**Hand-over after the visit to the site integrator**

They fit drones with their own sensors, one customer site at a time; the next are quarries. They want an octocopter, a drone with eight rotors, ready to fly, without sensors. About 20 a year.

**What it must do**
- Carry 1 kg. Their sensor frames hang on four M3 screws, 75 x 145 mm apart. The frames are up to 200 mm wide and reach 125 mm down, of which the top 45 mm is only posts. They take 14.8 V, 3 A through an XT60 plug.
- Hover for 12 minutes with half that payload.
- Stay up fully loaded if any one motor stops.
- Use the packs they own: four cells, 14.8 V, 5,000 mAh, 144 x 46 x 34 mm, XT90 socket. Packs are changed without tools, with the sensor fitted.

**Limits**
- Van shelf: 1,100 mm across the blade tips and 320 mm high.
- 2.5 kg at most with the pack, without payload.

**Site**
- Dry weather, up to 40 °C, full sun.
- Landings at 0.5 m/s with the payload. It must stand on slopes of up to 25°.
- It will tip over now and then. The highest point must bear 30 N sideways.
- A clipped rotor must be repairable on site with hex keys and side cutters, no soldering.
- Once the motors have stopped, one pull by hand must cut power to all of them before anyone touches the sensor.

**Money**
Parts and materials under €900 each. They won't pay for tooling.

**Our side**
We are a small drone and light-machine builder. In house we have a lathe, mill, saws, router, laser, sheet bender, printers and a lay-up bench. Outside we can get moulding, casting, powder printing, sheet metal, carbon parts, circuit boards, anodising and the usual model-aircraft trade goods.

# The design

### What eight rotors have to lift

I reckon 2.18 kg for the craft, 0.17 kg for wire and 1 kg for the payload: 3.35 kg, or 33 N.

- **Loaded hover:** 33 / 8 = 4.1 N a rotor.
- **One motor stopped:** the opposite rotor, which spins the same way, is idled. The two left of that spin must balance the torque of four, so they carry half the weight: 8.2 N each.
- **Structure:** a rotor gives 10.3 N flat out. I size each arm for 22 N.
- **Landing:** at 0.5 m/s the craft brings 0.4 J, or 0.1 J a leg. If a leg gives 2 mm, it sees 2 x 0.1 / 0.002 = 100 N.

### Main choices

| Question | Option | At the brief's limits | Result |
|---|---|---|---|
| Rotors | Four coaxial pairs | Smaller with the same propellers, but the lower ones work in the upper ones' wash. 20% more power needs 72 of the pack's 74 Wh. Larger propellers would save it again, but need bigger, dearer motors | Loses |
| | Flat ring of eight | 60 Wh; 974 mm over the tips | Chosen |
| Arms | 16 x 1 mm aluminium tube | Stiffer sideways, but 39 g an arm before its clamps | Loses |
| | Four thin rods | 13 g an arm in carbon, before their bracing; end in blocks 12 mm deep at the hub's edge | Chosen |
| Hub | One printed body | One broken socket scraps it | Loses |
| | Two plates and eight panels | An arm comes off with its panel | Chosen |
| Battery | On top | Hands work inside the ring of blades | Loses |
| | In a well, open below | Plug about 80 mm below the blades | Chosen |

### Rotor, motor and ring

I take 254 mm propellers on a 360 mm radius. Neighbouring axes are 276 mm apart, which leaves 22 mm between discs. Propellers of 239 mm would take 60 x 254 / 239 = 64 Wh for the 12 minutes. A sensor that draws its full 3 A adds 9 Wh, which makes 73 of the pack's 74 Wh. Propellers of 279 mm would take 1,065 of the van's 1,100 mm and save power, but for the same gap they need arms 33 mm longer and therefore softer. With one motor out they would also ask 0.132 x 279 / 254 = 0.145 N m, too near the 0.166 N m that these motors give. I leave them out.

With half the payload the craft weighs 28 N. The ideal air speed through the discs is 5.4 m/s, so the ideal power is 150 W. At half efficiency that is about 300 W, and 12 minutes take 60 Wh.

Each axis is a bought 2212 outrunner of 920 rpm/V, with no reducer:

| Case | Torque needed | Motor gives |
|---|---|---|
| Loaded hover, 4.1 N | 0.066 N m | 0.10 N m continuous |
| One motor out, 8.2 N | 0.132 N m | 0.166 N m peak |
| Full thrust, 10.3 N | 0.166 N m | 0.166 N m peak |

With one motor out and the full payload, two motors run above their continuous rating, so the craft must land promptly. At full throttle these propellers would draw about 19 A a motor, so the flight controller holds the throttle at 90%, which keeps them to 16 A. Two 3 x 8 x 4 ball bearings guide each shaft, and a clip under the lower one takes the thrust.

### Arms of four 3 mm rods

The rods are 33 mm apart sideways and 56 mm at the hub, and converge toward the motor. At full thrust the root sees 10.3 N x 265 mm = 2.7 N m, which is 24 N a rod, or 52 N at the design load. A cross-braced spacer holds the rods 117 mm out from the hub. Counted as pinned there, a carbon rod buckles at π² x 120,000 x 3.98 / 117² = 344 N. Aluminium would hold 204 N, but weighs nearly twice as much. Bamboo, at a quarter of aluminium's stiffness, would buckle at about 51 N. The spacer ends at 232 mm from the centre, just short of the propeller disc, which begins at 233 mm.

The motor mount has two lugs, each with an upper and a lower socket. All sockets are 3.3 mm wide, for a bond line of 0.15 mm. Epoxy is injected through ports in panel and mount, and wicked into the spacer.

### A hub built round the pack

The pack hangs under the roof of a tray that lines a hatch in the floor plate. The well takes packs up to 155 x 50 mm. Two straps hold the pack, and it stands out 8.5 mm to be gripped. To leave, it drops until its top clears the hub's underside at 145 mm. Its bottom is then at 111 mm, above a sensor whose top is at 100 mm, and it slides out between posts that are 75 mm apart.

The eight speed controllers lie on the tray's wings, round a power board. The plates are 66 mm apart, which gives the rods their depth and leaves room for the board's upright plugs.

### Legs that don't hang on screws

Each leg's head passes between two panels and forks over the floor plate's rim. The rim is 43 mm inboard of the foot and the heel bears 35 mm further in. So 100 N at the foot puts 100 x 43 / 35 = about 123 N on the heel and 223 N on the jaw. Two screws into a block only keep the leg in place. The shins stand upright to 85 mm, which keeps the sensor's room wide. Runners carry the stance beyond the feet.

### Materials at twenty a year

No tooling is allowed, which rules out moulding even for 160 panels a year. The price aim also rules out carbon plate; laminate is cheaper, and it doesn't screen the telemetry aerial that runs down a leg.

| Pieces | Material | Process | What it asks of the shape |
|---|---|---|---|
| Panels, spacers, tray, deck, cases, brackets, leg blocks, runners, GPS stand | PETG | Filament printing | One flat face for the bed; rod sockets near upright |
| Motor mounts | ASA | Filament printing, solid | As above; stands a hot motor better than PETG |
| Floor plate, top plate, legs | Phenolic laminate | Routed in one set-up | Flat, worked from one side |
| 32 truss rods | Pultruded carbon | Bought cut to length | Straight, one length of 282 mm |
| GPS posts | Aluminium 6061-T6 | Sawn, tumbled, anodised | Plain round bar |
| Pads, battery mat | Foam | Laser-cut | Flat |
| Power board | FR4, four layers | Board supplier | Through holes for the plugs |

### Current, signals and the key

Current runs from the pack through an XT90 pair, a measuring module, an 80 A fuse and an arming key to the board, on 10 AWG wire. Eight motors at 16 A could draw 128 A, so the flight controller throttles back to 80 A within 5 s. Pulling the key cuts all eight drives. The sensor has its own fused XT60 outlet.

Each speed controller has a fast 25 A fuse in its plus lead, inside its sleeve. Without it, a shorted controller could blow the 80 A fuse and drop the craft; with it, one motor is lost. Controller and fuse are changed together, by their plug.

Three phase wires leave through each panel and the spacer, and meet the motor's leads in bullet connectors. The flight controller sits on foam on the deck. GPS and compass stand on two posts, away from the main leads.

### Assembly and repair

1. Fit the leg blocks, legs and runners to the floor plate.
2. Solder the power loom on the bench, build up the tray and screw it in.
3. Bond each arm in a jig, add its motor, set it on the floor plate and plug its phases.
4. Close the hub with the top plate. Add the key's socket, deck and propellers, then the key and finally the pack.

To change an arm, part the bullets, cut their tie, take out four screws and ease the neighbours' screws by two turns. On two of the arms, one of these screws also holds the key's bracket. On another, the payload outlet's tie is cut too, and its plug is drawn back through the panel.

### Check against the brief

| Target | Verdict |
|---|---|
| 1 kg on 75 x 145 mm | Lift met: 82 N for 5 s, then about 60 N at 80 A (82 x (80 / 128)^(2/3)), for 33 N. Fixing met: four M3 press nuts at 75 x 145 mm, their flanges on top of the floor plate, with 7.5 N on each at 3 g |
| Sensor 200 mm wide, 125 mm deep | Met: about 225 mm between the legs at the sensor's top, 145 mm under the hub |
| 14.8 V, 3 A, XT60 | Met: XT60 socket at the pack's 14.8 V, with a 5 A fuse and 14 AWG leads for 3 A |
| 12 min with half payload | To be tested; hover takes 60 Wh, and a sensor that draws its full 3 A adds 9 Wh: 69 of 74 Wh. That is a reserve of 7% on a guessed efficiency, so the hover must be timed. Air at 40 °C makes it 60 x √(313 / 293) = 62 Wh, or 71 with the sensor, and the craft lands itself before the pack is empty. Larger propellers with stronger motors must therefore be worked out before release |
| One motor out | To be tested; thrust suffices, for a short time, at 0.132 of the motors' 0.166 N m. How long they bear it at 40 °C must be measured and put to the integrator; if that is too short, the motors must be larger |
| Their packs, no tools | To be tested; the pack fits and needs no tools, but with the sensor on, hands have only 35 mm under its straps |
| 1,100 x 320 mm | Met: 974 x 278 mm |
| 2.5 kg | To be weighed; pieces and wire add up to about 2.35 kg. Speed controllers of 23 g in place of the 10 g ones would add 8 x 13 = 104 g, and aluminium rods in place of carbon 32 x 2.0 cm³ x 1.1 g/cm³ = 70 g, which would leave no margin. The key's longer leads will take part of the 0.15 kg that is left |
| 0.5 m/s landing | To be tested; about 42 MPa in the leg's neck with all four legs down at once, and 42 x √2 = 59 MPa if two take it all, as on a slope; the test must include that |
| 25° slope | To be tested for grip; it tips only at 31° by estimate (114 mm of reach under a centre of mass below 190 mm). Grip takes a friction of tan 25° = 0.47; if bare PETG slides, the runners need rubber soles |
| 30 N sideways on top | To be tested; 33 MPa in the GPS posts (15 N x 46 mm each); the deck's printed sockets and tongue are weaker, and have yet to be worked out for a hot day |
| Repair on site | To be tested; the tail arm's top screws lie close beside the GPS puck, and the propeller nuts, which have spanner flats, must come off by hand or be changed for ones that take a hex key |
| One pull cuts power | Missed; the key cuts all eight drives, but it stands inside the ring of rotors, so a hand reaches in among them while they are live. Its socket must move low on the outside of a leg, clear of blades and sensor, and the key then goes in after the pack. Its holder on the leg, and the way of the longer 10 AWG leads out of the hub and down, have to be worked out. The model that follows doesn't have this, and it holds up the release |
| Dry, 40 °C, sun | To be tested on a hot mount and on the dark PETG pieces |
| €900, no tooling | Not costed; the parts list must be priced first. Printing, laminate and plain rods serve it, and no piece needs tooling |

**Weak spots**
- Hover runs from about 72 to 86 rev/s. I estimate an arm's second mode near 90 Hz with aluminium rods, and at up to 90 x √(120 / 71) = 117 Hz with carbon ones. With one motor out and the full payload, two rotors run at about 86 x √2 = 122 rev/s, which is close to that. Propellers must be balanced, and the first arm tap-tested. If the mode does lie there, the spacer must move or the rods must be thicker.
- A shorted controller must blow its own 25 A fuse and spare the 80 A one, and the flight controller must keep running through the dip. Both must be tested on the bench before the first flight.
- Nothing cuts off a low pack, since that would drop the craft. The flight controller warns and lands.
- The compass must be checked at hover current.

design.py (build123d, millimetres) builds the pieces and their assembly, and ends with product, the parts list, where each made piece names the folder of its shop programs. Its other words: bodies: what moves as one, the first standing still; joins: how the copies of a body hold; joints: a tree, each at 0 in the pose drawn; flexible: thin and springy; cables: drawn only; order: each copy with the way it comes from, and how far; show: about six seconds of the product at work; in_place: wound, tied or threaded where it sits; carries: the load of its use; yearly: how many are made in a year; spec: the ratings, loads, sizes and flows of such a product; drives: what moves each axis; tools: tool points with their payload; balances: it walks, flies, swims or balances. Part 1 of 2:

FILE: design.py
"""Octocopter with eight truss arms. The nose points to -y; arm 1 lies along +x, and the others follow anticlockwise."""

import math
from collections import namedtuple

from build123d import *


# Layout
ARMS = 8
ARM_STEP = 360 / ARMS
ARM_ANGLES = [k * ARM_STEP for k in range(ARMS)]
NOSE_ARM = 6
MOTOR_R = 360  # hub axis to rotor axis
HUB_R = 95  # hub axis to the panels' outer faces
FLOOR_Z = 145  # underside of the hub
PLATE_T = 2
PANEL_H = 66
FLOOR_TOP = FLOOR_Z + PLATE_T
HUB_MID = FLOOR_TOP + PANEL_H / 2
TOP_Z = FLOOR_TOP + PANEL_H
DECK_Z = TOP_Z + PLATE_T
SEAT_Z = 208  # motor seats
BLADE_ANGLES = [68, 72, 88, -34, -30, 36, 64, -44]

# Fastenings
M3 = 3
M3_CLEAR = 3.4
M2 = 2
M2_CLEAR = 2.4
INSERT_R = {M3: 2, M2: 1.5}  # heat-set inserts and their holes
INSERT_L = {M3: 5, M2: 4}
INSERT_DEPTH = 6.5
SUNK_HEAD = 6.72  # ISO 10642 M3
LEAD_IN = 0.4
PLAY = 0.3  # between a printed piece and what goes into it
NUT_FLATS = 5.5
PRESS_NUT_SHANK = 4.2
DOWEL_D = 3
DOWEL_L = 8
DOWEL_DEPTH = 5

# Truss
ROD_D = 3  # an arm's second mode may lie close to the rotors' hover speeds, so the propellers are balanced before they are fitted
ROD_L = 282
ROD_CHAMFER = 0.5
ROD_SOCKET = ROD_D + PLAY  # leaves a bond line of 0.15
ROD_STOP = 1.4  # floor of the panel's upper sockets
GLUE_PORT = 2  # epoxy is injected with the arm dry-fitted in its jig, and drives the air out at the mouths
ROD_Y = 16.5
ROD_ROOT = 28  # above and below the panel's middle
UPPER_SLOPE = -1
LOWER_SLOPE = 10
RODS = [(side, level) for level in (1, -1) for side in (-1, 1)]
TRUSS_W = 39
SPACER_X = 212
SPACER_L = 20
SPACER_WALL = 1.2
SPACER_BOSS = 3  # radius of the plastic round each rod
MOUNT_BACK = 17  # rotor axis to the mount's root face
MOUNT_FRONT = 13
MOUNT_T = 4.6  # leaves 3.4 of an M3 x 8 for the motor's foot
LUG_W = 6.5
LUG_TIP = 21
LUG_R = 4
LUG_H = 16
LUG_SLOPE = 11
SHAFT_RELIEF = 8
MOTOR_VENT_R, MOTOR_VENT_D = 9, 5  # four air inlets through the seat and the motor's base

# Hub panel
PANEL_W = 60
PANEL_T = 2
OPENING_D = 32
BLOCK_DEPTH = 12
BLOCK_H = 10
BLOCK_Y = (13, 27)
RAIL_T = 2.4
PANEL_SCREW_IN = 7
PANEL_SCREW_Y = 23
PANEL_SCREWS = [(HUB_R - PANEL_SCREW_IN, side * PANEL_SCREW_Y) for side in (-1, 1)]
PEG_HOLE = 6
PEG_D = PEG_HOLE - PLAY
PEG_H = 1  # an arm comes out by its four screws, with its neighbours' eased two turns

# Landing gear
FOOT_X, FOOT_Y = 128, 63
LEG_SPLAY = 28  # each head passes through the gap between two panels
QUARTERS = [(-1, 1), (1, -1), (1, 1), (-1, -1)]
LEG_W = 17
LEG_T = 4
KNEE_Z = 85
LEG_LEAN = 28
LEG_BLOCK = (34, 8, 16)  # beside the leg's head
LEG_PEG = (-63, -(LEG_T + LEG_BLOCK[1]) / 2)  # the block's middle, from the middle of the foot
BLOCK_PITCH, BLOCK_SIDE_Z = 26, 11
LEG_SCREWS = [(LEG_PEG[0] + side * BLOCK_PITCH / 2, LEG_PEG[1]) for side in (-1, 1)]
HEAD_SCREWS = [(x, FLOOR_TOP + BLOCK_SIDE_Z) for x, _ in LEG_SCREWS]
JAW_TIP, JAW_ROOT = -54, -41  # the head forks over the floor plate's rim, so that a landing bears on jaw and heel and not on the screws
JAW_T, JAW_Z, JAW_MOUTH = 4, 132, 3.6
LEG_HEEL, HEEL_L = -84, 12
RUNG_PITCH = 8.6
SLOT = (10.5, 4.2, 1.6)  # length, width and corner radius
SHIN_SLOTS, SHIN_SLOT_Z = 8, 19.5
THIGH_SLOTS, THIGH_SLOT_Z = 6, 95
THIGH_SLOT_TILT = -15
RUNNER_X = 139
RUNNER_L = 236
RUNNER_W = 5
RUNNER_H = 7
SHOE_H = 17
SHOE_T = 6
SHOE_SCREW_Z = 12
NUT_POCKET = 3

# Deck and what stands on it
DECK_L, DECK_W = 132, 112
DECK_SKIN = 1.6
BAR_H = 9
BAR_W = 3
BAR_Y = (-30, -6, 24)
RIM_Y = 53
RIM_W = 6
SIDE_H = 6
CHANNEL_W = 26
DECK_SCREWS = [(sx * 61, sy * 51) for sx in (-1, 1) for sy in (-1, 1)]
POST_D, POST_H = 16, 11
MID_POST_X, MID_POST_D = 63, 13
POST_BORE = 7.4
POST_FLOOR = 4
DECK_DOWELS = [(42, RIM_Y), (-30, -RIM_Y)]  # unlike, so that the deck goes on one way only
HARNESS_SLOT = (24, 7)  # passes the harness plug
HARNESS_POST = (6, 4, 9)  # the harness is tied to it
HARNESS_TIE_Z = 5
GPS_Y = 72
GPS_Z = 264
GPS_D, GPS_H = 54, 14
GPS_LEAD_X = 27
GPS_LEAD_Z = 6  # floor of its notch in the rim
STAND_X = 13
STAND_TIP_D, STAND_NECK_D = 8.5, 10.5
STAND_TAPER = 16
STAND_DISC_D, STAND_DISC_T = 42, 2.4
STAND_BOSS_D = 12
STAND_FLOOR = 2
MAST_D, MAST_L = 6, 43
MAST_Z = DECK_Z + STAND_FLOOR
TONGUE_RIB_X, TONGUE_RIB_W = 17.5, 5
PAD_L, PAD_W, PAD_T = 44, 19, 3
PAD_CORNER = 2
PAD_Z = DECK_Z + DECK_SKIN
CASE_Y = 25
CASE_L, CASE_W = 44, 19
CASE_EAVES, CASE_RIDGE = 33, 41
CASE_WALL = 1.6
CASE_Z = PAD_Z + PAD_T
FC_L, FC_H, FC_T = 36, 28, 1.6
FC_BOSS_H = 7.6
FC_X = FC_BOSS_H - CASE_W / 2
FC_Z = 16.5
FC_HOLES = [(sy * 10, FC_Z + sz * 10) for sy in (-1, 1) for sz in (-1, 1)]  # standard 20 mm square, M2
FC_PORT_H = 4
FC_GPS_PORT, FC_USB_PORT = (6.5, FC_Z), (-6.5, FC_Z)
FC_WINDOW = (7.5, 12, 1)
USB_WINDOW = (9.5, 13.5, 1.5)  # passes the USB-IF overmoulds, 8.5 x 10.6 and 6.5 x 12.35
SCALLOP_Y, SCALLOP_R = 24, 9  # finger room on both sides of the harness plug
CASE_SCREW_SINK = 3.4
HARNESS_PLUG = (3.4, 8, 20)  # outside its socket
HARNESS_NOSE = (2.6, 3, 19)
LATCH_W, LATCH_T, LATCH_GAP, LATCH_BARB, LATCH_HOOK = 5, 0.7, 0.2, 0.5, 1.5
HARNESS_AT = (FC_X + FC_T + FC_PORT_H / 2, 62.5)
RECEIVER_Y = -37
RECEIVER = (23, 46, 15)

# Battery well, open below
BATTERY = (46, 144, 34)  # stands 8.5 below the hub, to be gripped
BATTERY_LEADS_Y = (65.5, 60)  # they leave its side at the rear corner, below the floor plate
WELL = (53, 156)  # takes packs up to 50 x 155 with their straps
WELL_R = 2
TRAY_Z = 172  # underside of the well's roof
TRAY_T, TRAY_WALL = 3, 1.6
TRAY_TOP = TRAY_Z + TRAY_T
TRAY_R = 40
WING_L, WING_W = 78, 26  # one under each speed controller
TRAY_SCREWS = [(sx * 33, y) for sx in (-1, 1) for y in (22, -22, 60, -60)]
TRAY_FOOT = 9
MAT = (46, 140, 1.5)
BATTERY_Z = TRAY_Z - MAT[2] - BATTERY[2]
STRAP_Y, STRAP_W, STRAP_T = 40, 16, 1.2
FLOOR_HATCH = (*(size + 2 * (TRAY_WALL + PLAY) for size in WELL), WELL_R + TRAY_WALL)
TOP_HATCH = (96, 92, 20)  # under the deck, to reach the power board's plugs
PAYLOAD_NUTS = [(sx * 37.5, sy * 72.5) for sx in (-1, 1) for sy in (-1, 1)]  # M3, 75 x 145
PAYLOAD_DROP = 45  # a payload's own posts; the battery leaves between them

# Electrics on the well's roof and under the floor plate
ESC = (36, 22, 8)
ESC_R = 67
TIE_W, TIE_T = 2.5, 1
TIE_HEAD = (4.7, 3.6, 5)
TIE_SLOT = (3.4, 2)
BOARD_R = 37
BOARD_T = 1.6
BOARD_LIFT = 5
BOARD_Z = TRAY_TOP + BOARD_LIFT
BOARD_TOP = BOARD_Z + BOARD_T
BOARD_HOLE = 3.2
BOARD_SCREW_R = 35.5
BOARD_BOSS = (10, 5)
BRANCH_R = 32
MAIN_PAD_Y = 8
MAIN_HOLE, OUTLET_HOLE = 4.2, 2.2  # for 10 AWG and 14 AWG
OUTLET_PAD_R = (24, 17.5)
SIDE_PLUG_R = 33
HARNESS_PLUG_Y = 19.5
MODULE_L, RADIO_L = 26, 34
UNIT_Y = -8  # measuring module on the left, telemetry radio on the right
LOOM_SLOT_Y, LOOM_SLOT = -46, (28, 13, 4)  # passes the battery plug and the measuring module
RADIO_HOLE_AT, RADIO_HOLE_D = (40, -46), 10
RISER_AT = (31, -52)  # the signal leads come up beside the well here
FUSE_L, FUSE_W = 42, 14  # MIDI link in its sleeve
FUSE_AT, FUSE_TIE_Y = (-68, -3), 16
FUSE_TAB = (24, 8)

# Plugs and wires
Connector = namedtuple("Connector", "w t pitch pin nose socket_l plug_l")
XT90 = Connector(21, 10, 10.9, 4.5, 10, 10, 20)  # standard XT90 shell
XT60 = Connector(16, 8, 7.2, 3.5, 7, 8, 16)  # standard XT60 shell
XT30 = Connector(15, 5.4, 5, 2, 6, 5, 11)  # standard XT30 (2+2) shell
XT30_PINS = [(0, -4.8, 1.8), (0, 0.2, 1.8), (-1, 4.8, 0.9), (1, 4.8, 0.9)]  # plus, minus, throttle and its return, with their holes
SHELL_WALL = 1
PLUG_GRIP = 0.02
BATTERY_PLUG_Y = 33  # its mouth, under the floor plate
KEY_AT = (-73, 29)
KEY_KNEE_Z = 216
KEY_LEAN = 20
KEY_REACH = 12
KEY_SLOT = (12, 23, 2.5)  # passes the socket
BRACKET_FOOT, BRACKET_BACK, BRACKET_SIDE = 3, 3, 2
OUTLET_ANGLE, OUTLET_Z, OUTLET_RISE = -ARM_STEP / 2, 208, 25  # where the payload's pigtail is tied to the top plate's rim
OUTLET_TIE_R = 92
SLEEVE_W, SLEEVE_L, SLEEVE_BACK = 14, 16, 4
BULLET_D, BULLET_L = 5, 28  # 3.5 mm pair in its sleeve
BULLET_X = 272
BULLET_TILT = 25
ARM_TIE_X = 264
BULLET_SEATS = [(3.13, 2.5), (3.13, -2.5), (7.47, 0)]  # beside an upper rod
MAIN_D, OUTLET_D, BRANCH_D, SIGNAL_D, LEAD_D, GPS_LEAD_D, HARNESS_D, AERIAL_D = 5, 3.5, 2.2, 1.4, 2, 3, 4, 1.2

# Motor, 2212 size
BELL_R = 14
MOTOR_H = 25
BASE_H, BASE_FLOOR = 5.5, 3.5
MOTOR_SCREWS = [(span / 2 * math.cos(math.radians(a)), span / 2 * math.sin(math.radians(a))) for span, a in ((16, 45), (19, 135), (16, 225), (19, 315))]  # standard 16 x 19 foot, M3
TUBE_R, TUBE_H = 4.8, 20
BEARING_BORE, BEARING_D, BEARING_W = 3, 8, 4  # size 693
BEARING_Z = (1.2, TUBE_H - BEARING_W)
STATOR_R, STACK_H, STACK_Z = 11, 12, 6.5
TEETH, POLES = 12, 14
TOOTH_W = 1.5
AIR_GAP = 0.3
RING_T = 1
RING_Z = (6, 19)
SHAFT_L = 30
CLIP_T, CLIP_BORE = 0.6, 2.3
STUD_D, STUD_L = 6, 10  # standard M6 propeller stud
PROP_SEAT_R = 6

# Propeller, 10 inch
PROP_HUB_D, PROP_HUB_H = 14, 6
PROP_NUT_D, PROP_NUT_H, PROP_SLEEVE_D = 13.5, 6, 9
BLADE = [  # radius, chord, pitch angle, thickness, leading edge ahead and above the seat
    (5, 8.5, 16, 3.4, 4.2, 4.2),
    (13, 14, 25, 3.2, 6, 5.1),
    (22, 23, 27, 2.9, 8.5, 5.7),
    (35, 30, 25, 2.6, 11, 6),
    (48, 30, 22, 2.4, 11.5, 6),
    (63, 26, 18, 2.1, 10.5, 6),
    (79, 22, 15, 1.8, 9, 6),
    (94.5, 18, 13, 1.5, 7.5, 6),
    (110.5, 14, 11, 1.2, 6, 6),
    (127, 10, 10, 0.9, 4.5, 6),
]

UP = (Align.CENTER, Align.CENTER, Align.MIN)
DOWN = (Align.CENTER, Align.CENTER, Align.MAX)


def tan(degrees):
    return math.tan(math.radians(degrees))


def rod_z(level, x):
    """Height of an upper (1) or lower (-1) rod at x from the hub's axis."""
    return HUB_MID + level * ROD_ROOT + (x - HUB_R) * tan(UPPER_SLOPE if level > 0 else LOWER_SLOPE)


def rod_plane(side, level, x, origin=(0, 0, 0)):
    """Square to a rod at x, its z toward the hub."""
    slope = tan(UPPER_SLOPE if level > 0 else LOWER_SLOPE)
    return Plane(Vector(x, side * ROD_Y, rod_z(level, x)) - Vector(origin), x_dir=(0, 1, 0), z_dir=(-1, 0, -slope))


def rod_root(side, level, origin=(0, 0, 0)):
    """At a rod's inner end: an upper rod stops on its socket's floor, and a lower one ends at the back of its block."""
    return rod_plane(side, level, HUB_R - BLOCK_DEPTH + ROD_STOP * (level > 0), origin)


def turned(angle, points):
    c, s = math.cos(math.radians(angle)), math.sin(math.radians(angle))
    return [(x * c - y * s, x * s + y * c) for x, y in points]


def leg_middle(z):
    """The leg's centre line, outward from the middle of its foot."""
    return -max(z - KNEE_Z, 0) * tan(LEG_LEAN)


def rounded_outline(corners):
    """A sketch through (x, y, corner radius)."""
    with BuildSketch() as outline:
        Polygon(*[(x, y) for x, y, _ in corners], align=None)
        for x, y, r in corners:
            if r:
                fillet(outline.vertices().sort_by_distance((x, y, 0))[0], r)
    return outline.sketch


PLATE_OUTLINE = [p for a in ARM_ANGLES for p in turned(a, [(HUB_R, -PANEL_W / 2), (HUB_R, PANEL_W / 2)])]
PLATE_SCREWS = [p for a in ARM_ANGLES for p in turned(a, PANEL_SCREWS)]
PLATE_PEGS = [p for a in ARM_ANGLES for p in turned(a, [(HUB_R - PANEL_SCREW_IN, 0)])]
FLOOR_LEG_SCREWS = [(sx * (FOOT_X + x), sy * (FOOT_Y + y)) for sx, sy in QUARTERS for x, y in turned(LEG_SPLAY, LEG_SCREWS)]
FLOOR_LEG_PEGS = [(sx * (FOOT_X + x), sy * (FOOT_Y + y)) for sx, sy in QUARTERS for x, y in turned(LEG_SPLAY, [LEG_PEG])]
LEG_CROWN, JAW_ROOF = FLOOR_TOP + LEG_BLOCK[2], FLOOR_Z + JAW_MOUTH
LEG_OUTLINE = [(LEG_W / 2, RUNNER_H, 0), (LEG_W / 2, KNEE_Z, LEG_W / 2), (leg_middle(LEG_CROWN) + LEG_W / 2, LEG_CROWN, LEG_T), (LEG_HEEL, LEG_CROWN, LEG_T), (LEG_HEEL, FLOOR_TOP, 1),
               (LEG_HEEL + HEEL_L, FLOOR_TOP, 0), (LEG_HEEL + HEEL_L + LEG_T, JAW_ROOF, LEG_T), (JAW_ROOT, JAW_ROOF, 1.7), (JAW_ROOT, FLOOR_Z, 1.7), (JAW_TIP, FLOOR_Z, 1), (JAW_TIP, FLOOR_Z - JAW_T, 1),
               (leg_middle(JAW_Z) - LEG_W / 2, JAW_Z, LEG_T), (-LEG_W / 2, KNEE_Z, LEG_W / 2), (-LEG_W / 2, RUNNER_H, 0)]
LEG_SLOTS = [(leg_middle(first + k * RUNG_PITCH), first + k * RUNG_PITCH, tilt) for count, first, tilt in ((SHIN_SLOTS, SHIN_SLOT_Z, 0), (THIGH_SLOTS, THIGH_SLOT_Z, THIGH_SLOT_TILT)) for k in range(count)]
PANEL_ORIGIN = (HUB_R, 0, HUB_MID)
SPACER_ORIGIN = (SPACER_X, 0, HUB_MID)
MOUNT_ORIGIN = (MOTOR_R, 0, SEAT_Z)
BRACKET_SCREWS = sorted(PLATE_SCREWS, key=lambda p: math.dist(p, KEY_AT))[:2]
BOARD_SCREWS = [p for a in (0, 180) for side in (-1, 1) for p in turned(a + side * ARM_STEP / 2, [(BOARD_SCREW_R, 0)])]
MAIN_PADS = [(0, side * MAIN_PAD_Y) for side in (1, -1)]
OUTLET_PADS = turned(OUTLET_ANGLE, [(r, 0) for r in OUTLET_PAD_R])
SIDE_PLUG_ANGLES = [270 + side * ARM_STEP / 2 for side in (-1, 1)]
SIDE_PLUGS = [p for a in SIDE_PLUG_ANGLES for p in turned(a, [(SIDE_PLUG_R, 0)])]
PLUG_SCREWS = [FLOOR_LEG_SCREWS[0], TRAY_SCREWS[0]]  # these two pass through the plug bracket as well
PLUG_X = (PLUG_SCREWS[0][0] + PLUG_SCREWS[1][0]) / 2
PLUG_Z = FLOOR_Z - XT90.t / 2
LOOM_SLOT_AT = (PLUG_X, LOOM_SLOT_Y)
FLOOR_TIE_HOLES = [(sx * PLUG_X + side * (ESC[1] + TIE_T) / 2, UNIT_Y) for sx in (1, -1) for side in (1, -1)]
RIM_R = turned(-ARM_STEP / 2, [(HUB_R, PANEL_W / 2)])[0][0]  # hub axis to the plates' edge between two panels
OUTLET_TIE_HOLE = turned(OUTLET_ANGLE, [(OUTLET_TIE_R, (OUTLET_Z - TOP_Z - PLATE_T / 2) * tan(OUTLET_RISE))])[0]
HARNESS_POST_AT = (HARNESS_AT[0], HARNESS_AT[1] + HARNESS_SLOT[1] / 2)


# Airframe


def make_hub_panel():
    with BuildPart() as panel:
        with BuildSketch(Plane.YZ):
            Rectangle(PANEL_W, PANEL_H)
            Circle(OPENING_D / 2, mode=Mode.SUBTRACT)
        extrude(amount=-PANEL_T)
        chamfer(panel.edges().filter_by(GeomType.CIRCLE), LEAD_IN)
        with BuildSketch(Plane.YZ):  # a rail along each plate, with a block for rod and screw at each end
            with GridLocations(0, PANEL_H - RAIL_T, 1, 2):
                Rectangle(2 * BLOCK_Y[1], RAIL_T)
            with GridLocations(sum(BLOCK_Y), PANEL_H - BLOCK_H, 2, 2):
                Rectangle(BLOCK_Y[1] - BLOCK_Y[0], BLOCK_H)
        extrude(amount=-BLOCK_DEPTH)
        for level in (1, -1):
            with Locations(Plane((-PANEL_SCREW_IN, 0, level * PANEL_H / 2), x_dir=(1, 0, 0), z_dir=(0, 0, level))):
                Cone(PEG_D / 2, PEG_D / 2 - PEG_H, PEG_H, align=UP)  # centres the panel on the plate
                with GridLocations(0, 2 * PANEL_SCREW_Y, 1, 2):
                    CounterSinkHole(INSERT_R[M3], INSERT_R[M3] + LEAD_IN, INSERT_DEPTH, 90)
                with GridLocations(0, 2 * ROD_Y, 1, 2):
                    Cylinder(GLUE_PORT / 2, PANEL_H / 2 - ROD_ROOT - GLUE_PORT / 4, align=DOWN, mode=Mode.SUBTRACT)
        for side, level in RODS:
            mouth, root = rod_plane(side, level, HUB_R, PANEL_ORIGIN), rod_root(side, level, PANEL_ORIGIN)
            with Locations(mouth.reverse()):
                CounterSinkHole(ROD_SOCKET / 2, ROD_SOCKET / 2 + LEAD_IN, (mouth.origin - root.origin).length)
            if level < 0:  # the lower rods are pushed in from behind
                with Locations(root):
                    CounterSinkHole(ROD_SOCKET / 2, ROD_SOCKET / 2 + LEAD_IN, PANEL_T)
    return panel.part


def make_truss_rod():
    with BuildPart() as rod:
        Cylinder(ROD_D / 2, ROD_L, align=DOWN)
        chamfer(rod.edges().filter_by(GeomType.CIRCLE), ROD_CHAMFER)
    return rod.part


def make_spacer():
    def side_view(inset):
        return [(x, rod_z(level, SPACER_X + x) - HUB_MID + level * (SPACER_BOSS - inset)) for x, level in ((0, -1), (SPACER_L, -1), (SPACER_L, 1), (0, 1))]

    top, bottom = (rod_z(level, SPACER_X + SPACER_L / 2) - HUB_MID for level in (1, -1))
    brace_angle = math.degrees(math.atan2(top - bottom, 2 * ROD_Y))
    with BuildPart() as spacer:
        with BuildSketch(Plane.XZ):
            Polygon(*side_view(0), align=None)
        extrude(amount=TRUSS_W / 2, both=True)
        with BuildSketch(Plane.XZ):
            Polygon(*side_view(SPACER_WALL), align=None)
        extrude(amount=TRUSS_W / 2 - SPACER_WALL, both=True, mode=Mode.SUBTRACT)
        with BuildSketch(Plane.YZ):  # the cross that keeps the truss from twisting
            with Locations((0, (top + bottom) / 2)):
                for way in (1, -1):
                    Rectangle(math.hypot(top - bottom, 2 * ROD_Y), SPACER_WALL, rotation=way * brace_angle)
        extrude(amount=SPACER_L)
        with BuildSketch(Plane.XZ.offset(ROD_Y)):  # a boss along each rod
            for level in (1, -1):
                Polygon(*[(x, rod_z(level, SPACER_X + x) - HUB_MID + way * SPACER_BOSS) for x, way in ((0, -1), (SPACER_L, -1), (SPACER_L, 1), (0, 1))], align=None)
        extrude(amount=SPACER_BOSS, both=True)
        mirror(about=Plane.XZ)
        with Locations(*[rod_plane(*rod, SPACER_X, SPACER_ORIGIN) for rod in RODS]):
            CounterSinkHole(ROD_SOCKET / 2, ROD_SOCKET / 2 + LEAD_IN, 2 * SPACER_L)
        with Locations(*[rod_plane(*rod, SPACER_X + SPACER_L, SPACER_ORIGIN).reverse() for rod in RODS]):
            CounterSinkHole(ROD_SOCKET / 2, ROD_SOCKET / 2 + LEAD_IN, SPACER_WALL)
    return spacer.part


def make_motor_mount():
    tip_h = LUG_H - (MOUNT_BACK + LUG_TIP) * tan(LUG_SLOPE)
    with BuildPart() as mount:
        with BuildSketch(Plane.XZ.offset(TRUSS_W / 2)) as side:  # a lug takes the upper and the lower rod of its side
            Polygon((-MOUNT_BACK, -LUG_H), (LUG_TIP, -tip_h), (LUG_TIP, 0), (-MOUNT_BACK, 0), align=None)
            fillet(side.vertices().group_by(Axis.X)[-1], LUG_R)
        extrude(amount=-LUG_W)
        mirror(about=Plane.XZ)
        with BuildSketch():
            with Locations(((MOUNT_FRONT - MOUNT_BACK) / 2, 0)):
                Rectangle(MOUNT_BACK + MOUNT_FRONT, TRUSS_W - LUG_W)
            Circle(SHAFT_RELIEF / 2, mode=Mode.SUBTRACT)
            with Locations(*MOTOR_SCREWS):
                Circle(M3_CLEAR / 2, mode=Mode.SUBTRACT)
            with PolarLocations(MOTOR_VENT_R, 4):
                Circle((MOTOR_VENT_D + PLAY) / 2, mode=Mode.SUBTRACT)
        extrude(amount=-MOUNT_T)
        for rod in RODS:
            mouth, start = rod_plane(*rod, MOTOR_R - MOUNT_BACK, MOUNT_ORIGIN), rod_root(*rod, MOUNT_ORIGIN)
            with Locations(mouth):  # the rod's end stops on the socket's floor
                CounterSinkHole(ROD_SOCKET / 2, ROD_SOCKET / 2 + LEAD_IN, ROD_L - (mouth.origin - start.origin).length)
        with Locations((-GLUE_PORT, 0, -MOUNT_T)), GridLocations(0, 2 * ROD_Y, 1, 2):  # from below, through both sockets of a lug
            Cylinder(GLUE_PORT / 2, LUG_H, align=DOWN, mode=Mode.SUBTRACT)
    return mount.part


def make_floor_plate():
    with BuildPart() as plate:
        with BuildSketch():
            Polygon(*PLATE_OUTLINE, align=None)
            RectangleRounded(*FLOOR_HATCH, mode=Mode.SUBTRACT)
            with Locations(LOOM_SLOT_AT):
                RectangleRounded(*LOOM_SLOT, mode=Mode.SUBTRACT)
            with Locations(RADIO_HOLE_AT):
                Circle(RADIO_HOLE_D / 2, mode=Mode.SUBTRACT)
        extrude(amount=PLATE_T)
        for places, d in ((PLATE_SCREWS + FLOOR_LEG_SCREWS + TRAY_SCREWS + FLOOR_TIE_HOLES, M3_CLEAR), (PLATE_PEGS + FLOOR_LEG_PEGS, PEG_HOLE), (PAYLOAD_NUTS, PRESS_NUT_SHANK)):
            with Locations(*places):
                Hole(d / 2)
    return plate.part


def make_top_plate():
    with BuildPart() as plate:
        with BuildSketch():
            Polygon(*PLATE_OUTLINE, align=None)
            RectangleRounded(*TOP_HATCH, mode=Mode.SUBTRACT)
            with Locations(HARNESS_AT):
                SlotOverall(*HARNESS_SLOT, mode=Mode.SUBTRACT)
            with Locations(KEY_AT):
                RectangleRounded(*KEY_SLOT, mode=Mode.SUBTRACT)
        extrude(amount=PLATE_T)
        for places, d in ((PLATE_SCREWS + DECK_DOWELS, M3_CLEAR), ([*PLATE_PEGS, OUTLET_TIE_HOLE], PEG_HOLE), (DECK_SCREWS, PRESS_NUT_SHANK)):
            with Locations(*places):
                Hole(d / 2)
    return plate.part


def make_leg():
    """Lies flat: x outward from the middle of the foot, y up from the floor."""
    with BuildPart() as leg:
        with BuildSketch():
            add(rounded_outline(LEG_OUTLINE))
            for x, y, tilt in LEG_SLOTS:
                with Locations((x, y)):
                    RectangleRounded(*SLOT, rotation=tilt, mode=Mode.SUBTRACT)
            with Locations((0, SHOE_SCREW_Z)):
                Circle(M3_CLEAR / 2, mode=Mode.SUBTRACT)
        extrude(amount=LEG_T)
        with Locations(*[(x, y, LEG_T) for x, y in HEAD_SCREWS]):  # flush heads pass between the panels
            CounterSinkHole(M3_CLEAR / 2, SUNK_HEAD / 2, LEG_T, 90)
    return leg.part


def make_mirrored_leg():
    with BuildPart() as leg:
        add(mirror(make_leg(), Plane.YZ, mode=Mode.PRIVATE))
    return leg.part


def make_leg_block():
    """Stands on the floor plate; a leg's head is screwed to its +y side."""
    width = LEG_BLOCK[1]
    with BuildPart() as block:
        Box(*LEG_BLOCK, align=UP)
        with Locations(Plane((0, 0, 0), x_dir=(1, 0, 0), z_dir=(0, 0, -1))):
            Cone(PEG_D / 2, PEG_D / 2 - PEG_H, PEG_H, align=UP)  # centres the block on the plate
            with GridLocations(BLOCK_PITCH, 0, 2, 1):
                CounterSinkHole(INSERT_R[M3], INSERT_R[M3] + LEAD_IN, INSERT_DEPTH, 90)
        with Locations(Plane((0, width / 2, BLOCK_SIDE_Z), x_dir=(1, 0, 0), z_dir=(0, 1, 0))), GridLocations(BLOCK_PITCH, 0, 2, 1):
            CounterSinkHole(INSERT_R[M3], INSERT_R[M3] + LEAD_IN, INSERT_DEPTH, 90)
    return block.part


def make_runner():
    """Lies along x, its shoes toward +y. A leg stands on each sole and is screwed flat against the cheek."""
    end, inset = RUNNER_L / 2, RUNNER_X - FOOT_X
    with BuildPart() as runner:
        with BuildSketch(Plane.XZ):  # the ends sweep up
            Polygon((-end + RUNNER_H / 2, 0), (end - RUNNER_H / 2, 0), (end, RUNNER_H / 2), (end, RUNNER_H), (-end, RUNNER_H), (-end, RUNNER_H / 2), align=None)
        extrude(amount=RUNNER_W / 2, both=True)
        fillet(runner.faces().sort_by(Axis.Z)[-1].edges(), RUNNER_W / 4)
        for side in (1, -1):
            shoe = Pos(side * FOOT_Y, inset) * Rot(0, 0, side * LEG_SPLAY - 90)
            with Locations(shoe * Pos((inset - LEG_W / 2) / 2, -side * SHOE_T / 2)):
                Box(inset + LEG_W / 2, LEG_T + SHOE_T, RUNNER_H, align=UP)
            with Locations(shoe * Pos(0, -side * (LEG_T + SHOE_T) / 2)):
                Box(LEG_W, SHOE_T, SHOE_H, align=UP)
            back = Plane(shoe * Pos(0, -side * (LEG_T / 2 + SHOE_T), SHOE_SCREW_Z) * Rot(side * 90, 0, 0))
            with BuildSketch(back):
                RegularPolygon((NUT_FLATS + PLAY) / 2, 6, major_radius=False)
            extrude(amount=-NUT_POCKET, mode=Mode.SUBTRACT)
            with Locations(back):
                Cylinder(M3_CLEAR / 2, SHOE_T, align=DOWN, mode=Mode.SUBTRACT)
    return runner.part


def make_deck():
    stand = [(side * STAND_X, GPS_Y) for side in (-1, 1)]
    middles = [(side * MID_POST_X, 0) for side in (-1, 1)]
    with BuildPart() as deck:
        with BuildSketch():
            Rectangle(DECK_L, DECK_W)
            with Locations((0, GPS_Y / 2 + STAND_BOSS_D / 4)):  # tongue for the GPS stand
                RectangleRounded(2 * STAND_X + STAND_BOSS_D + 2, GPS_Y + STAND_BOSS_D, STAND_BOSS_D / 2)
            with Locations(HARNESS_AT):
                SlotOverall(*HARNESS_SLOT, mode=Mode.SUBTRACT)
        extrude(amount=DECK_SKIN)
        with BuildSketch():  # side bars
            with GridLocations(DECK_L - BAR_W, 0, 2, 1):
                Rectangle(BAR_W, DECK_W)
        extrude(amount=SIDE_H)
        with BuildSketch():  # cross bars, cut back for receiver and flight controller
            with GridLocations(0, 2 * RIM_Y, 1, 2):
                Rectangle(DECK_L, RIM_W)
            with Locations((0, (RIM_Y + GPS_Y) / 2)), GridLocations(2 * TONGUE_RIB_X, 0, 2, 1):  # ribs that carry the tongue
                Rectangle(TONGUE_RIB_W, GPS_Y - RIM_Y)
            with Locations(*[(0, y) for y in BAR_Y]):
                Rectangle(DECK_L, BAR_W)
            with Locations((0, RECEIVER_Y), (0, CASE_Y)):
                Rectangle(CHANNEL_W, RECEIVER[1], mode=Mode.SUBTRACT)
        extrude(amount=BAR_H)
        with Locations((GPS_LEAD_X, RIM_Y, GPS_LEAD_Z)):
            Box(GPS_LEAD_D + 1, RIM_W, BAR_H, align=UP, mode=Mode.SUBTRACT)
        width, depth, height = HARNESS_POST
        with BuildSketch(Plane.YZ.offset(HARNESS_POST_AT[0])), Locations((HARNESS_POST_AT[1], 0)):  # its head keeps the tie on
            Polygon((0, 0), (depth, 0), (depth, height - 2), (depth + 1, height - 1), (depth + 1, height), (0, height), align=None)
        extrude(amount=width / 2, both=True)
        for places, d, h in ((DECK_SCREWS, POST_D, POST_H), (middles, MID_POST_D, POST_H - 1), (stand, STAND_BOSS_D, POST_H - 1)):
            with Locations(*places):
                Cylinder(d / 2, h, align=UP)
            chamfer(deck.edges().filter_by(GeomType.CIRCLE).filter_by(lambda e: abs(e.radius - d / 2) < 0.01).group_by(Axis.Z)[-1], 2 * LEAD_IN)
        with Locations(*[(x, y, POST_H) for x, y in DECK_SCREWS]):
            CounterBoreHole(M3_CLEAR / 2, POST_BORE / 2, POST_H - POST_FLOOR)
        with Locations(*[(x, y, DECK_SKIN) for x, y in middles]):
            Cylinder(POST_BORE / 2, POST_H, align=UP, mode=Mode.SUBTRACT)
        with Locations(*[(x, y, POST_H - 1) for x, y in stand]):
            CounterSinkHole((MAST_D + PLAY) / 2, (MAST_D + PLAY) / 2 + LEAD_IN, POST_H - 1 - STAND_FLOOR)
        with Locations(*[Plane((x, y, 0), z_dir=(0, 0, -1)) for x, y in DECK_DOWELS]):
            CounterSinkHole((DOWEL_D + PLAY) / 2, (DOWEL_D + PLAY) / 2 + LEAD_IN, DOWEL_DEPTH)
    return deck.part


def make_gps_stand():
    """A disc for the puck, with a tapered socket for each post."""
    reach = STAND_DISC_T + STAND_TAPER
    with BuildPart() as stand:
        Cylinder(STAND_DISC_D / 2, STAND_DISC_T, align=DOWN)
        with Locations(Plane((0, 0, -reach), x_dir=(1, 0, 0), z_dir=(0, 0, -1))), GridLocations(2 * STAND_X, 0, 2, 1):
            Cone(STAND_NECK_D / 2, STAND_TIP_D / 2, STAND_TAPER, align=DOWN)
            CounterSinkHole((MAST_D + PLAY) / 2, (MAST_D + PLAY) / 2 + PLAY, MAST_Z + MAST_L - (GPS_Z - reach))
    return stand.part


def make_gps_post():
    with BuildPart() as post:
        Cylinder(MAST_D / 2, MAST_L, align=UP)
    return post.part


def case_outline(inset):
    """The gabled side of the flight controller's case, on y and z."""
    half, rise = CASE_L / 2 - inset, (CASE_RIDGE - CASE_EAVES) / (CASE_L / 2)
    ridge = CASE_RIDGE - inset * math.hypot(1, rise)
    with BuildSketch() as gable:
        Polygon((-half, inset), (half, inset), (half, ridge - half * rise), (0, ridge), (-half, ridge - half * rise), align=None)
        fillet(gable.vertices().sort_by(Axis.Y)[-1], CASE_L / 3 - inset)
    return gable.sketch


def make_controller_case():
    back, rim = -CASE_W / 2, CASE_W / 2 - CASE_WALL
    with BuildPart() as case:
        extrude(Plane.YZ.offset(back) * case_outline(0), amount=rim - back)
        extrude(Plane.YZ.offset(back + CASE_WALL) * case_outline(CASE_WALL), amount=CASE_W, mode=Mode.SUBTRACT)
        with BuildSketch(Plane.YZ.offset(back)):  # bosses under the board
            with Locations(*FC_HOLES):
                Circle(2 * INSERT_R[M2])
        extrude(amount=FC_BOSS_H)
        with Locations(Plane.YZ.offset(FC_X)), Locations(*FC_HOLES):
            CounterSinkHole(INSERT_R[M2], INSERT_R[M2] + LEAD_IN, FC_BOSS_H - CASE_WALL, 90)
        with BuildSketch(Plane.YZ.offset(FC_X + FC_T)):  # notches for the harness plug and the receiver's lead
            with Locations((CASE_L / 2, FC_Z)):
                Rectangle(3 * CASE_WALL, HARNESS_SLOT[0])
            with Locations((-CASE_L / 2, FC_HOLES[0][1])):
                Rectangle(3 * CASE_WALL, 2 * LEAD_D)
        extrude(amount=CASE_W, mode=Mode.SUBTRACT)
        with BuildSketch(Plane.YZ), Locations((SCALLOP_Y, FC_Z)):
            Circle(SCALLOP_R)
        extrude(amount=CASE_W, both=True, mode=Mode.SUBTRACT)
    return case.part


def make_controller_lid():
    rim = CASE_W / 2 - CASE_WALL
    with BuildPart() as lid:
        extrude(Plane.YZ.offset(rim) * case_outline(0), amount=CASE_WALL)
        extrude(Plane.YZ.offset(rim) * (case_outline(CASE_WALL + PLAY) - case_outline(2 * CASE_WALL)), amount=-CASE_WALL)  # lip
        chamfer(lid.faces().sort_by(Axis.X)[0].outer_wire().edges(), LEAD_IN)
        with BuildSketch(Plane.YZ.offset(rim)):  # tubes that press the board onto the case's bosses
            with Locations(*FC_HOLES):
                Circle(M2_CLEAR / 2 + 1.3)
        extrude(amount=FC_X + FC_T - rim)
        with BuildSketch(Plane.YZ.offset(rim)):  # cups for the screws' heads
            with Locations(*FC_HOLES):
                Circle(M2 + 1.5)
        extrude(amount=-CASE_SCREW_SINK)
        with Locations(Plane.YZ.offset(CASE_W / 2)), Locations(*FC_HOLES):
            CounterBoreHole(M2_CLEAR / 2, M2 + 0.2, CASE_SCREW_SINK)
        with BuildSketch(Plane.YZ):
            with Locations(FC_GPS_PORT):
                RectangleRounded(*FC_WINDOW)
            with Locations(FC_USB_PORT):
                RectangleRounded(*USB_WINDOW)
            with Locations((SCALLOP_Y, FC_Z)):
                Circle(SCALLOP_R)
        extrude(amount=CASE_W, both=True, mode=Mode.SUBTRACT)
    return lid.part


def cradle_outline():
    """Square to the arming key: a back and two sides, which stop short of the socket's front."""
    with BuildSketch() as cradle:
        with Locations((-XT90.t / 2 - BRACKET_BACK, 0)):
            Rectangle(BRACKET_BACK + XT90.t - 1, XT90.w + PLAY + 2 * BRACKET_SIDE, align=(Align.MIN, Align.CENTER))
        chamfer(cradle.vertices().group_by(Axis.X)[0], BRACKET_BACK)
    return cradle.sketch


def make_key_bracket():
    """A foot under two of the top plate's screws, and a leaning cradle for the arming key's socket."""
    screws = [(x - KEY_AT[0], y - KEY_AT[1]) for x, y in BRACKET_SCREWS]
    mouth = Plane(Pos(0, 0, KEY_KNEE_Z - DECK_Z) * Rot(0, -KEY_LEAN, 0) * Pos(0, 0, KEY_REACH))
    with BuildPart() as bracket:
        extrude(mouth.offset(-0.5) * cradle_outline(), amount=-2 * KEY_REACH)
        split(bisect_by=Plane.XY)
        split(bisect_by=Plane.YZ.offset(BRACKET_BACK), keep=Keep.BOTTOM)  # blunt toes
        with BuildSketch():
            with Locations(*screws):
                Circle(M3_CLEAR + 0.6)
            Rectangle(2 * BRACKET_BACK, XT90.w + PLAY + 2 * BRACKET_SIDE, align=(Align.MAX, Align.CENTER))
            make_hull()
            with Locations(*screws):
                Circle(M3_CLEAR / 2, mode=Mode.SUBTRACT)
        extrude(amount=BRACKET_FOOT)
        for width, depth in ((XT90.w + PLAY, XT90.socket_l), (XT90.pitch + MAIN_D + 1, 2 * KEY_REACH)):  # seat and lead channel; the step between them takes the push
            with BuildSketch(mouth):
                with Locations((XT90.t / 2, 0)):
                    Rectangle(2 * XT90.t, width)
            extrude(amount=-depth, mode=Mode.SUBTRACT)
        with Locations(mouth.location * Pos(-XT90.t / 2, 0, -XT90.socket_l / 2)):  # a rib in the socket's finger grip takes the pull
            Box(1, XT90.w / 2 - 2 * PLAY, XT90.socket_l / 2 - 2 * PLAY)
    return bracket.part


def make_plug_bracket():
    """Clamps the battery plug flat under the floor plate. Its origin is the middle of the plug's mouth, which faces +y."""
    screws = [(x - PLUG_X, y - BATTERY_PLUG_Y) for x, y in PLUG_SCREWS]
    behind = (Align.CENTER, Align.MAX, Align.MIN)
    with BuildPart() as bracket:
        with BuildSketch(Plane.XY.offset(XT90.t / 2)):
            Rectangle(XT90.w + PLAY + 2 * BRACKET_SIDE, XT90.plug_l + BRACKET_BACK, align=behind[:2])
            with Locations(*screws):
                Circle(M3_CLEAR + PLAY)
                Circle(M3_CLEAR / 2, mode=Mode.SUBTRACT)
        extrude(amount=-XT90.t - BRACKET_FOOT)
        with Locations((0, 0, -XT90.t / 2)):
            for width, depth in ((XT90.w + PLAY, XT90.plug_l), (XT90.pitch + MAIN_D + 1, 2 * XT90.plug_l)):  # seat and lead channel; the step between them takes the push
                Box(width, depth, XT90.t, align=behind, mode=Mode.SUBTRACT)
        with Locations((0, 4 - XT90.plug_l, -XT90.t / 2)):  # a rib in the plug's finger grip takes the pull
            Box(XT90.w / 2 - 2 * PLAY, 4 - 2 * PLAY, 0.8)
    return bracket.part


def make_damping_pad():
    with BuildPart() as pad:
        with BuildSketch():
            RectangleRounded(PAD_W, PAD_L, PAD_CORNER)
        extrude(amount=PAD_T)
    return pad.part


def make_battery_tray():
    """A well that lines the floor plate's hatch. The battery is strapped under its roof, and the power board and the speed controllers lie on top."""
    outer = (*(size + 2 * TRAY_WALL for size in WELL), WELL_R + TRAY_WALL)
    wall, toe, sole = outer[0] / 2, abs(TRAY_SCREWS[0][0]) + TRAY_FOOT / 2, FLOOR_TOP - TRAY_Z
    with BuildPart() as tray:
        with BuildSketch():  # roof, wings, and a tab for the fuse's tie
            RectangleRounded(*outer)
            RegularPolygon(TRAY_R, ARMS, major_radius=False, rotation=ARM_STEP / 2)
            with PolarLocations(WING_L / 2, ARMS):
                RectangleRounded(WING_L, WING_W, WELL_R)
            with Locations((FUSE_AT[0], FUSE_TIE_Y)):
                RectangleRounded(*FUSE_TAB, WELL_R)
        extrude(amount=TRAY_T)
        with BuildSketch():
            RectangleRounded(*outer)
            RectangleRounded(*WELL, WELL_R, mode=Mode.SUBTRACT)
        extrude(amount=FLOOR_Z - TRAY_Z)
        chamfer(tray.faces().sort_by(Axis.Z)[0].edges(), LEAD_IN)
        for x, y in TRAY_SCREWS:  # feet, each with a gusset
            side = math.copysign(1, x)
            with BuildSketch(Plane.XZ.offset(-y)):
                Polygon(*[(side * u, sole + v) for u, v in ((wall, 0), (toe, 0), (toe, TRAY_FOOT), (wall, TRAY_FOOT + toe - wall))][::int(side)], align=None)
            extrude(amount=TRAY_FOOT / 2, both=True)
        with Locations(*[Plane((x, y, sole), z_dir=(0, 0, -1)) for x, y in TRAY_SCREWS]):
            CounterSinkHole(INSERT_R[M3], INSERT_R[M3] + LEAD_IN, INSERT_DEPTH, 90)
        with Locations(*BOARD_SCREWS):
            Cylinder(BOARD_BOSS[0] / 2, BOARD_BOSS[1], align=DOWN)
        with Locations(*[(x, y, TRAY_T) for x, y in BOARD_SCREWS]):
            CounterSinkHole(INSERT_R[M3], INSERT_R[M3] + LEAD_IN, INSERT_DEPTH, 90)
        with BuildSketch():  # slots for straps and ties
            with GridLocations((BATTERY[0] + WELL[0]) / 2, 2 * STRAP_Y, 2, 2):
                Rectangle((WELL[0] - BATTERY[0]) / 2, STRAP_W + 1)
            with PolarLocations(ESC_R, ARMS), GridLocations(0, ESC[1] + TIE_SLOT[1], 1, 2):
                Rectangle(*TIE_SLOT)
            with Locations((FUSE_AT[0], FUSE_TIE_Y)), GridLocations(FUSE_W + TIE_SLOT[1], 0, 2, 1):
                Rectangle(*TIE_SLOT, rotation=90)
        extrude(amount=TRAY_T, mode=Mode.SUBTRACT)
        with PolarLocations(ESC_R, ARMS):  # the ties lie flush, clear of battery and fuse
            Box(TIE_SLOT[0], ESC[1], TIE_T, align=UP, mode=Mode.SUBTRACT)
    return tray.part


def make_battery_mat():
    with BuildPart() as mat:
        with BuildSketch():
            RectangleRounded(*MAT[:2], PAD_CORNER)
        extrude(amount=MAT[2])
    return mat.part


def make_power_board():
    with BuildPart() as board:
        with BuildSketch():
            RegularPolygon(BOARD_R, ARMS, major_radius=False, rotation=ARM_STEP / 2)
            for places, d in ((BOARD_SCREWS, BOARD_HOLE), (MAIN_PADS, MAIN_HOLE), (OUTLET_PADS, OUTLET_HOLE)):
                with Locations(*places):
                    Circle(d / 2, mode=Mode.SUBTRACT)
            for x, y, d in XT30_PINS:
                with PolarLocations(BRANCH_R, ARMS), Locations((x, y)):
                    Circle(d / 2, mode=Mode.SUBTRACT)
        extrude(amount=BOARD_T)
    return board.part


# The motor, bought as one unit; its leads leave toward -x


def make_motor_base():
    seat, shoulder = BEARING_D / 2, BEARING_D / 2 - 0.7
    with BuildPart() as base:
        with BuildSketch(Plane.XZ):
            Polygon((seat, 0), (BELL_R - 1.5, 0), (BELL_R, 2), (BELL_R, BASE_H), (BELL_R - RING_T, BASE_H), (BELL_R - RING_T, BASE_FLOOR), (TUBE_R, BASE_FLOOR), (TUBE_R, TUBE_H), (seat, TUBE_H),
                    (seat, BEARING_Z[1]), (shoulder, BEARING_Z[1]), (shoulder, BEARING_Z[0] + BEARING_W), (seat, BEARING_Z[0] + BEARING_W), align=None)
        revolve()
        with Locations(*MOTOR_SCREWS):
            Cylinder(M3 / 2, BASE_FLOOR, align=UP, mode=Mode.SUBTRACT)
        with PolarLocations(MOTOR_VENT_R, 4):  # air inlets
            Cylinder(MOTOR_VENT_D / 2, BASE_FLOOR, align=UP, mode=Mode.SUBTRACT)
        with Locations((-BELL_R + 2, 0, 1)):  # the leads' way out
            Box(7, 3 * BRANCH_D + 1, BASE_H, align=UP, mode=Mode.SUBTRACT)
    return base.part


def make_motor_stator():
    with BuildPart() as stator:
        with BuildSketch(Plane.XY.offset(STACK_Z)):
            Circle(STATOR_R)
            Circle(STATOR_R - 0.8, mode=Mode.SUBTRACT)
            with PolarLocations(STATOR_R, TEETH, 180 / TEETH):
                Rectangle(3, 1.2, mode=Mode.SUBTRACT)
            with PolarLocations((STATOR_R + TUBE_R) / 2, TEETH):
                Rectangle(STATOR_R - TUBE_R - 0.6, TOOTH_W)
            Circle(TUBE_R + 1.2)
            Circle(TUBE_R, mode=Mode.SUBTRACT)
        extrude(amount=STACK_H)
    return stator.part


def make_motor_windings():
    inner, outer, turn = TUBE_R + 1.6, STATOR_R - 1.1, 0.85
    with BuildPart() as coil:
        with BuildSketch(Plane.YZ.offset(inner)):
            with Locations((0, STACK_Z + STACK_H / 2)):
                RectangleRounded(TOOTH_W + 2 * turn, STACK_H + 3, 1.2)
                Rectangle(TOOTH_W, STACK_H, mode=Mode.SUBTRACT)
        extrude(amount=outer - inner)
    with BuildPart() as windings:
        with PolarLocations(0, TEETH):
            add(coil.part)
        with BuildSketch(Plane.XY.offset(STACK_Z - 2.2)):  # the wires from coil to coil
            Circle(outer - 1)
            Circle(inner + 0.5, mode=Mode.SUBTRACT)
        extrude(amount=1.2)
    return windings.part


def make_motor_magnets():
    with BuildPart() as magnets:
        with BuildSketch(Plane.XY.offset(STACK_Z - 0.5)):
            Circle(BELL_R - RING_T)
            Circle(STATOR_R + AIR_GAP, mode=Mode.SUBTRACT)
        extrude(amount=STACK_H + 0.5)
        with Locations((0, 0, STACK_Z)), PolarLocations(BELL_R - 2, POLES):
            Box(4, 1, STACK_H, align=UP, mode=Mode.SUBTRACT)
    return magnets.part


def make_motor_ring():
    with BuildPart() as ring:
        with BuildSketch(Plane.XY.offset(RING_Z[0])):
            Circle(BELL_R)
            Circle(BELL_R - RING_T, mode=Mode.SUBTRACT)
        extrude(amount=RING_Z[1] - RING_Z[0])
    return ring.part


def make_motor_cap():
    bore, spigot, top = BEARING_BORE / 2, BELL_R - RING_T, MOTOR_H + STUD_L
    with BuildPart() as cap:
        with BuildSketch(Plane.XZ):
            Polygon((bore, TUBE_H), (bore + 0.6, TUBE_H), (bore + 0.6, TUBE_H + 0.5), (TUBE_R, TUBE_H + 1), (TUBE_R, MOTOR_H - 2.5), (STATOR_R - 0.5, MOTOR_H - 2.5), (spigot - 1, TUBE_H + 0.5),
                    (spigot - 1, STACK_Z + STACK_H), (spigot, STACK_Z + STACK_H), (spigot, RING_Z[1]), (BELL_R, RING_Z[1]), (BELL_R, RING_Z[1] + 2), (STATOR_R + 0.5, MOTOR_H - 0.8),
                    (PROP_SEAT_R, MOTOR_H - 0.8), (PROP_SEAT_R, MOTOR_H), (STUD_D / 2, MOTOR_H), (STUD_D / 2, top - 0.6), (STUD_D / 2 - 0.6, top), (0, top), (0, SHAFT_L), (bore, SHAFT_L), align=None)
        revolve()
        with BuildSketch(Plane.XY.offset(TUBE_H + 1.5)):  # air outlets between six spokes
            with PolarLocations(STATOR_R - 1.5, 6):
                RectangleRounded(4.5, 5.5, 1.8)
        extrude(amount=MOTOR_H, mode=Mode.SUBTRACT)
    return cap.part


def make_motor_shaft():
    with BuildPart() as shaft:
        Cylinder(BEARING_BORE / 2, SHAFT_L, align=UP)
        with BuildSketch(Plane.XY.offset(BEARING_Z[0] - CLIP_T)):
            Circle(BEARING_BORE)
            Circle(CLIP_BORE / 2, mode=Mode.SUBTRACT)
        extrude(amount=CLIP_T, mode=Mode.SUBTRACT)
    return shaft.part


def make_motor_clip():
    with BuildPart() as clip:
        with BuildSketch(Plane.XY.offset(BEARING_Z[0] - CLIP_T)):
            Circle(CLIP_BORE)
            Circle(CLIP_BORE / 2, mode=Mode.SUBTRACT)
            Rectangle(2 * CLIP_BORE, CLIP_BORE - 0.4, align=(Align.MIN, Align.CENTER), mode=Mode.SUBTRACT)
        extrude(amount=CLIP_T)
    return clip.part


def make_bearing_outer_ring():  # with balls and shields
    with BuildPart() as ring:
        Cylinder(BEARING_D / 2, BEARING_W, align=UP)
        Cylinder(BEARING_BORE / 2 + 0.75, BEARING_W, align=UP, mode=Mode.SUBTRACT)
        with Locations((0, 0, 0), (0, 0, BEARING_W)):
            Cylinder(BEARING_D / 2 - 0.7, 0.4, mode=Mode.SUBTRACT)
    return ring.part


def make_bearing_inner_ring():
    with BuildPart() as ring:
        Cylinder(BEARING_BORE / 2 + 0.7, BEARING_W, align=UP)
        Hole(BEARING_BORE / 2)
    return ring.part

def blade_section(hand, radius, chord, pitch, thickness, ahead, above):
    """A cambered aerofoil; hand 1 turns anticlockwise."""
    c, s = math.cos(math.radians(pitch)), math.sin(math.radians(pitch))

    def spot(u, side):
        lift = 0.16 * chord * u * (1 - u) + side * (1.3 * (thickness - 0.4) * math.sqrt(u) * (1 - u) + 0.2 * (u > 0))
        return Vector(radius, hand * (ahead - u * chord * c - lift * s), above - u * chord * s + lift * c)

    stations = (1, 0.75, 0.5, 0.28, 0.12, 0.03)
    points = [*(spot(u, 1) for u in stations), spot(0, 0), *(spot(u, -1) for u in stations[::-1])]
    return Face(Wire([Edge.make_spline(points, parameters=list(range(len(points)))), Edge.make_line(points[-1], points[0])]))


def make_propeller(hand):
    with BuildPart() as propeller:
        blade = loft([blade_section(hand, *row) for row in BLADE])
        add(blade.rotate(Axis.Z, 180))
        Cylinder(PROP_HUB_D / 2, PROP_HUB_H, align=UP)
        Hole(PROP_SLEEVE_D / 2)
    return propeller.part


def make_propeller_nut():
    with BuildPart() as nut:
        with Locations((0, 0, PROP_HUB_H)):
            Cylinder(PROP_NUT_D / 2, PROP_NUT_H, align=UP)
        fillet(nut.edges().sort_by(Axis.Z)[-1], PROP_NUT_H / 2)
        with Locations((0, 0, PROP_HUB_H + 1.5)), PolarLocations(PROP_NUT_D / 2, 2, 90):  # flats for a spanner
            Box(1.5, PROP_NUT_D, PROP_NUT_H, align=UP, mode=Mode.SUBTRACT)
        Cylinder(PROP_SLEEVE_D / 2, PROP_HUB_H, align=UP)
        Cylinder(STUD_D / 2, STUD_L + 1, align=UP, mode=Mode.SUBTRACT)
    return nut.part


# Bought electrics


def make_sleeved_unit(length, width=ESC[1]):
    """Speed controller, measuring module, radio or fuse in its shrink sleeve."""
    with BuildPart() as unit:
        Box(length, width, ESC[2], align=UP)
        fillet(unit.edges().filter_by(Axis.X), 1.5)
        chamfer(unit.faces().filter_by(Axis.X).edges(), 0.8)
    return unit.part


def make_battery():
    with BuildPart() as pack:
        Box(*BATTERY, align=UP)
        fillet(pack.edges(), 2)
        with Locations((0, BATTERY[1] / 2, BATTERY[2] / 2)):  # five-way balance socket
            Box(15, 12, 6, mode=Mode.SUBTRACT)
    return pack.part


def make_flight_controller():
    with BuildPart() as unit:
        with BuildSketch(Plane.YZ.offset(FC_X)):
            with Locations((0, FC_Z)):
                RectangleRounded(FC_L, FC_H, 2)
            with Locations(*FC_HOLES):
                Circle(M2_CLEAR / 2, mode=Mode.SUBTRACT)
        extrude(amount=FC_T)
        with BuildSketch(Plane.YZ.offset(FC_X + FC_T)):  # sockets for GPS, USB, receiver and harness
            with Locations(FC_GPS_PORT, FC_USB_PORT):
                Rectangle(4, 9)
            with Locations((2 - FC_L / 2, FC_HOLES[0][1])):
                Rectangle(4, 6)
            with Locations((FC_L / 2 - 2, FC_Z)):
                Rectangle(4, HARNESS_NOSE[2] + 3)
        extrude(amount=FC_PORT_H)
        with Locations((HARNESS_AT[0], FC_L / 2, FC_Z)):
            Box(*HARNESS_NOSE, align=(Align.CENTER, Align.MAX, Align.CENTER), mode=Mode.SUBTRACT)
        with Locations((HARNESS_AT[0], FC_L / 2 - HARNESS_NOSE[1], FC_Z)):  # window for the plug's latch
            Box(FC_PORT_H, LATCH_HOOK + 0.1, LATCH_W + PLAY, align=(Align.MIN, Align.MIN, Align.CENTER), mode=Mode.SUBTRACT)
        with BuildSketch(Plane.YZ.offset(FC_X)):  # processor, gyroscope and barometer
            with Locations((0, FC_Z)):
                Rectangle(12, 12)
            with Locations((-12, FC_Z), (0, FC_Z + 10)):
                Rectangle(3, 3)
        extrude(amount=-1.4)
    return unit.part


def make_harness_plug():
    under, back, tip = FC_PORT_H / 2 + LATCH_GAP, HARNESS_PLUG[1], -HARNESS_NOSE[1]
    barb = FC_PORT_H / 2 - LATCH_BARB
    with BuildPart() as plug:
        Box(*HARNESS_PLUG, align=(Align.CENTER, Align.MIN, Align.CENTER))
        Box(*HARNESS_NOSE, align=(Align.CENTER, Align.MAX, Align.CENTER))
        with BuildSketch():  # the latch, with a ramp in front of its barb
            Polygon((0, back), (0, back - 1), (under, back - 1), (under, tip + LATCH_HOOK), (barb, tip + LATCH_HOOK), (under, tip), (under + LATCH_T, tip), (under + LATCH_T, back), align=None)
        extrude(amount=LATCH_W / 2, both=True)
    return plug.part


def make_receiver():
    with BuildPart() as unit:
        Box(*RECEIVER, align=UP)
        fillet(unit.edges().filter_by(Axis.Z), 1.5)
        fillet(unit.faces().sort_by(Axis.Z)[-1].edges(), 1)
    return unit.part


def make_gps():
    r = GPS_D / 2
    with BuildPart() as puck:
        with BuildSketch(Plane.XZ):
            with BuildLine():
                Polyline((0, GPS_H), (0, 0), (r - 2, 0), (r - 1, GPS_H / 3), (r, GPS_H / 3), (r, GPS_H / 2))
                Spline((r, GPS_H / 2), (r - 6, GPS_H - 2), (r / 2, GPS_H - 0.4), (0, GPS_H), tangents=((0, 1), (-1, 0)))
            make_face()
        revolve()
    return puck.part


def xt_outline(size, inset=0):
    """The keyed shell: two corners of one end are cut off."""
    with BuildSketch() as shell:
        Rectangle(size.t - 2 * inset, size.w - 2 * inset)
        chamfer(shell.vertices().group_by(Axis.Y)[-1], size.t / 3 - inset / 2)
    return shell.sketch


def make_power_socket(size):
    with BuildPart() as socket:
        extrude(xt_outline(size), amount=-size.socket_l)
        extrude(xt_outline(size, SHELL_WALL), amount=size.nose)
        with Locations((0, 0, size.nose)), GridLocations(0, size.pitch, 1, 2):
            Cylinder(size.pin / 2, size.nose, align=DOWN, mode=Mode.SUBTRACT)
        with Locations((0, 0, -size.socket_l / 2)), GridLocations(size.t, 0, 2, 1):  # finger grips
            Box(1, size.w / 2, size.socket_l / 2, mode=Mode.SUBTRACT)
    return socket.part


def make_power_plug(size):
    with BuildPart() as plug:
        extrude(xt_outline(size), amount=size.plug_l)
        extrude(xt_outline(size, SHELL_WALL + PLUG_GRIP), amount=size.nose, mode=Mode.SUBTRACT)
        with Locations((0, 0, size.nose)), GridLocations(0, size.pitch, 1, 2):
            Cylinder(size.pin / 2, size.nose - 1, align=DOWN)
        with Locations((0, 0, size.plug_l - 4)), GridLocations(size.t, 0, 2, 1):  # finger grips
            Box(1, size.w / 2, 4, mode=Mode.SUBTRACT)
    return plug.part


def make_payload_sleeve():
    with BuildPart() as sleeve:
        with BuildSketch(Plane.XY.offset(-SLEEVE_BACK)):
            SlotOverall(SLEEVE_W, XT60.t, rotation=90)
        extrude(amount=SLEEVE_L)
        chamfer(sleeve.faces().sort_by(Axis.Z)[0].edges(), 1.5)
    return sleeve.part
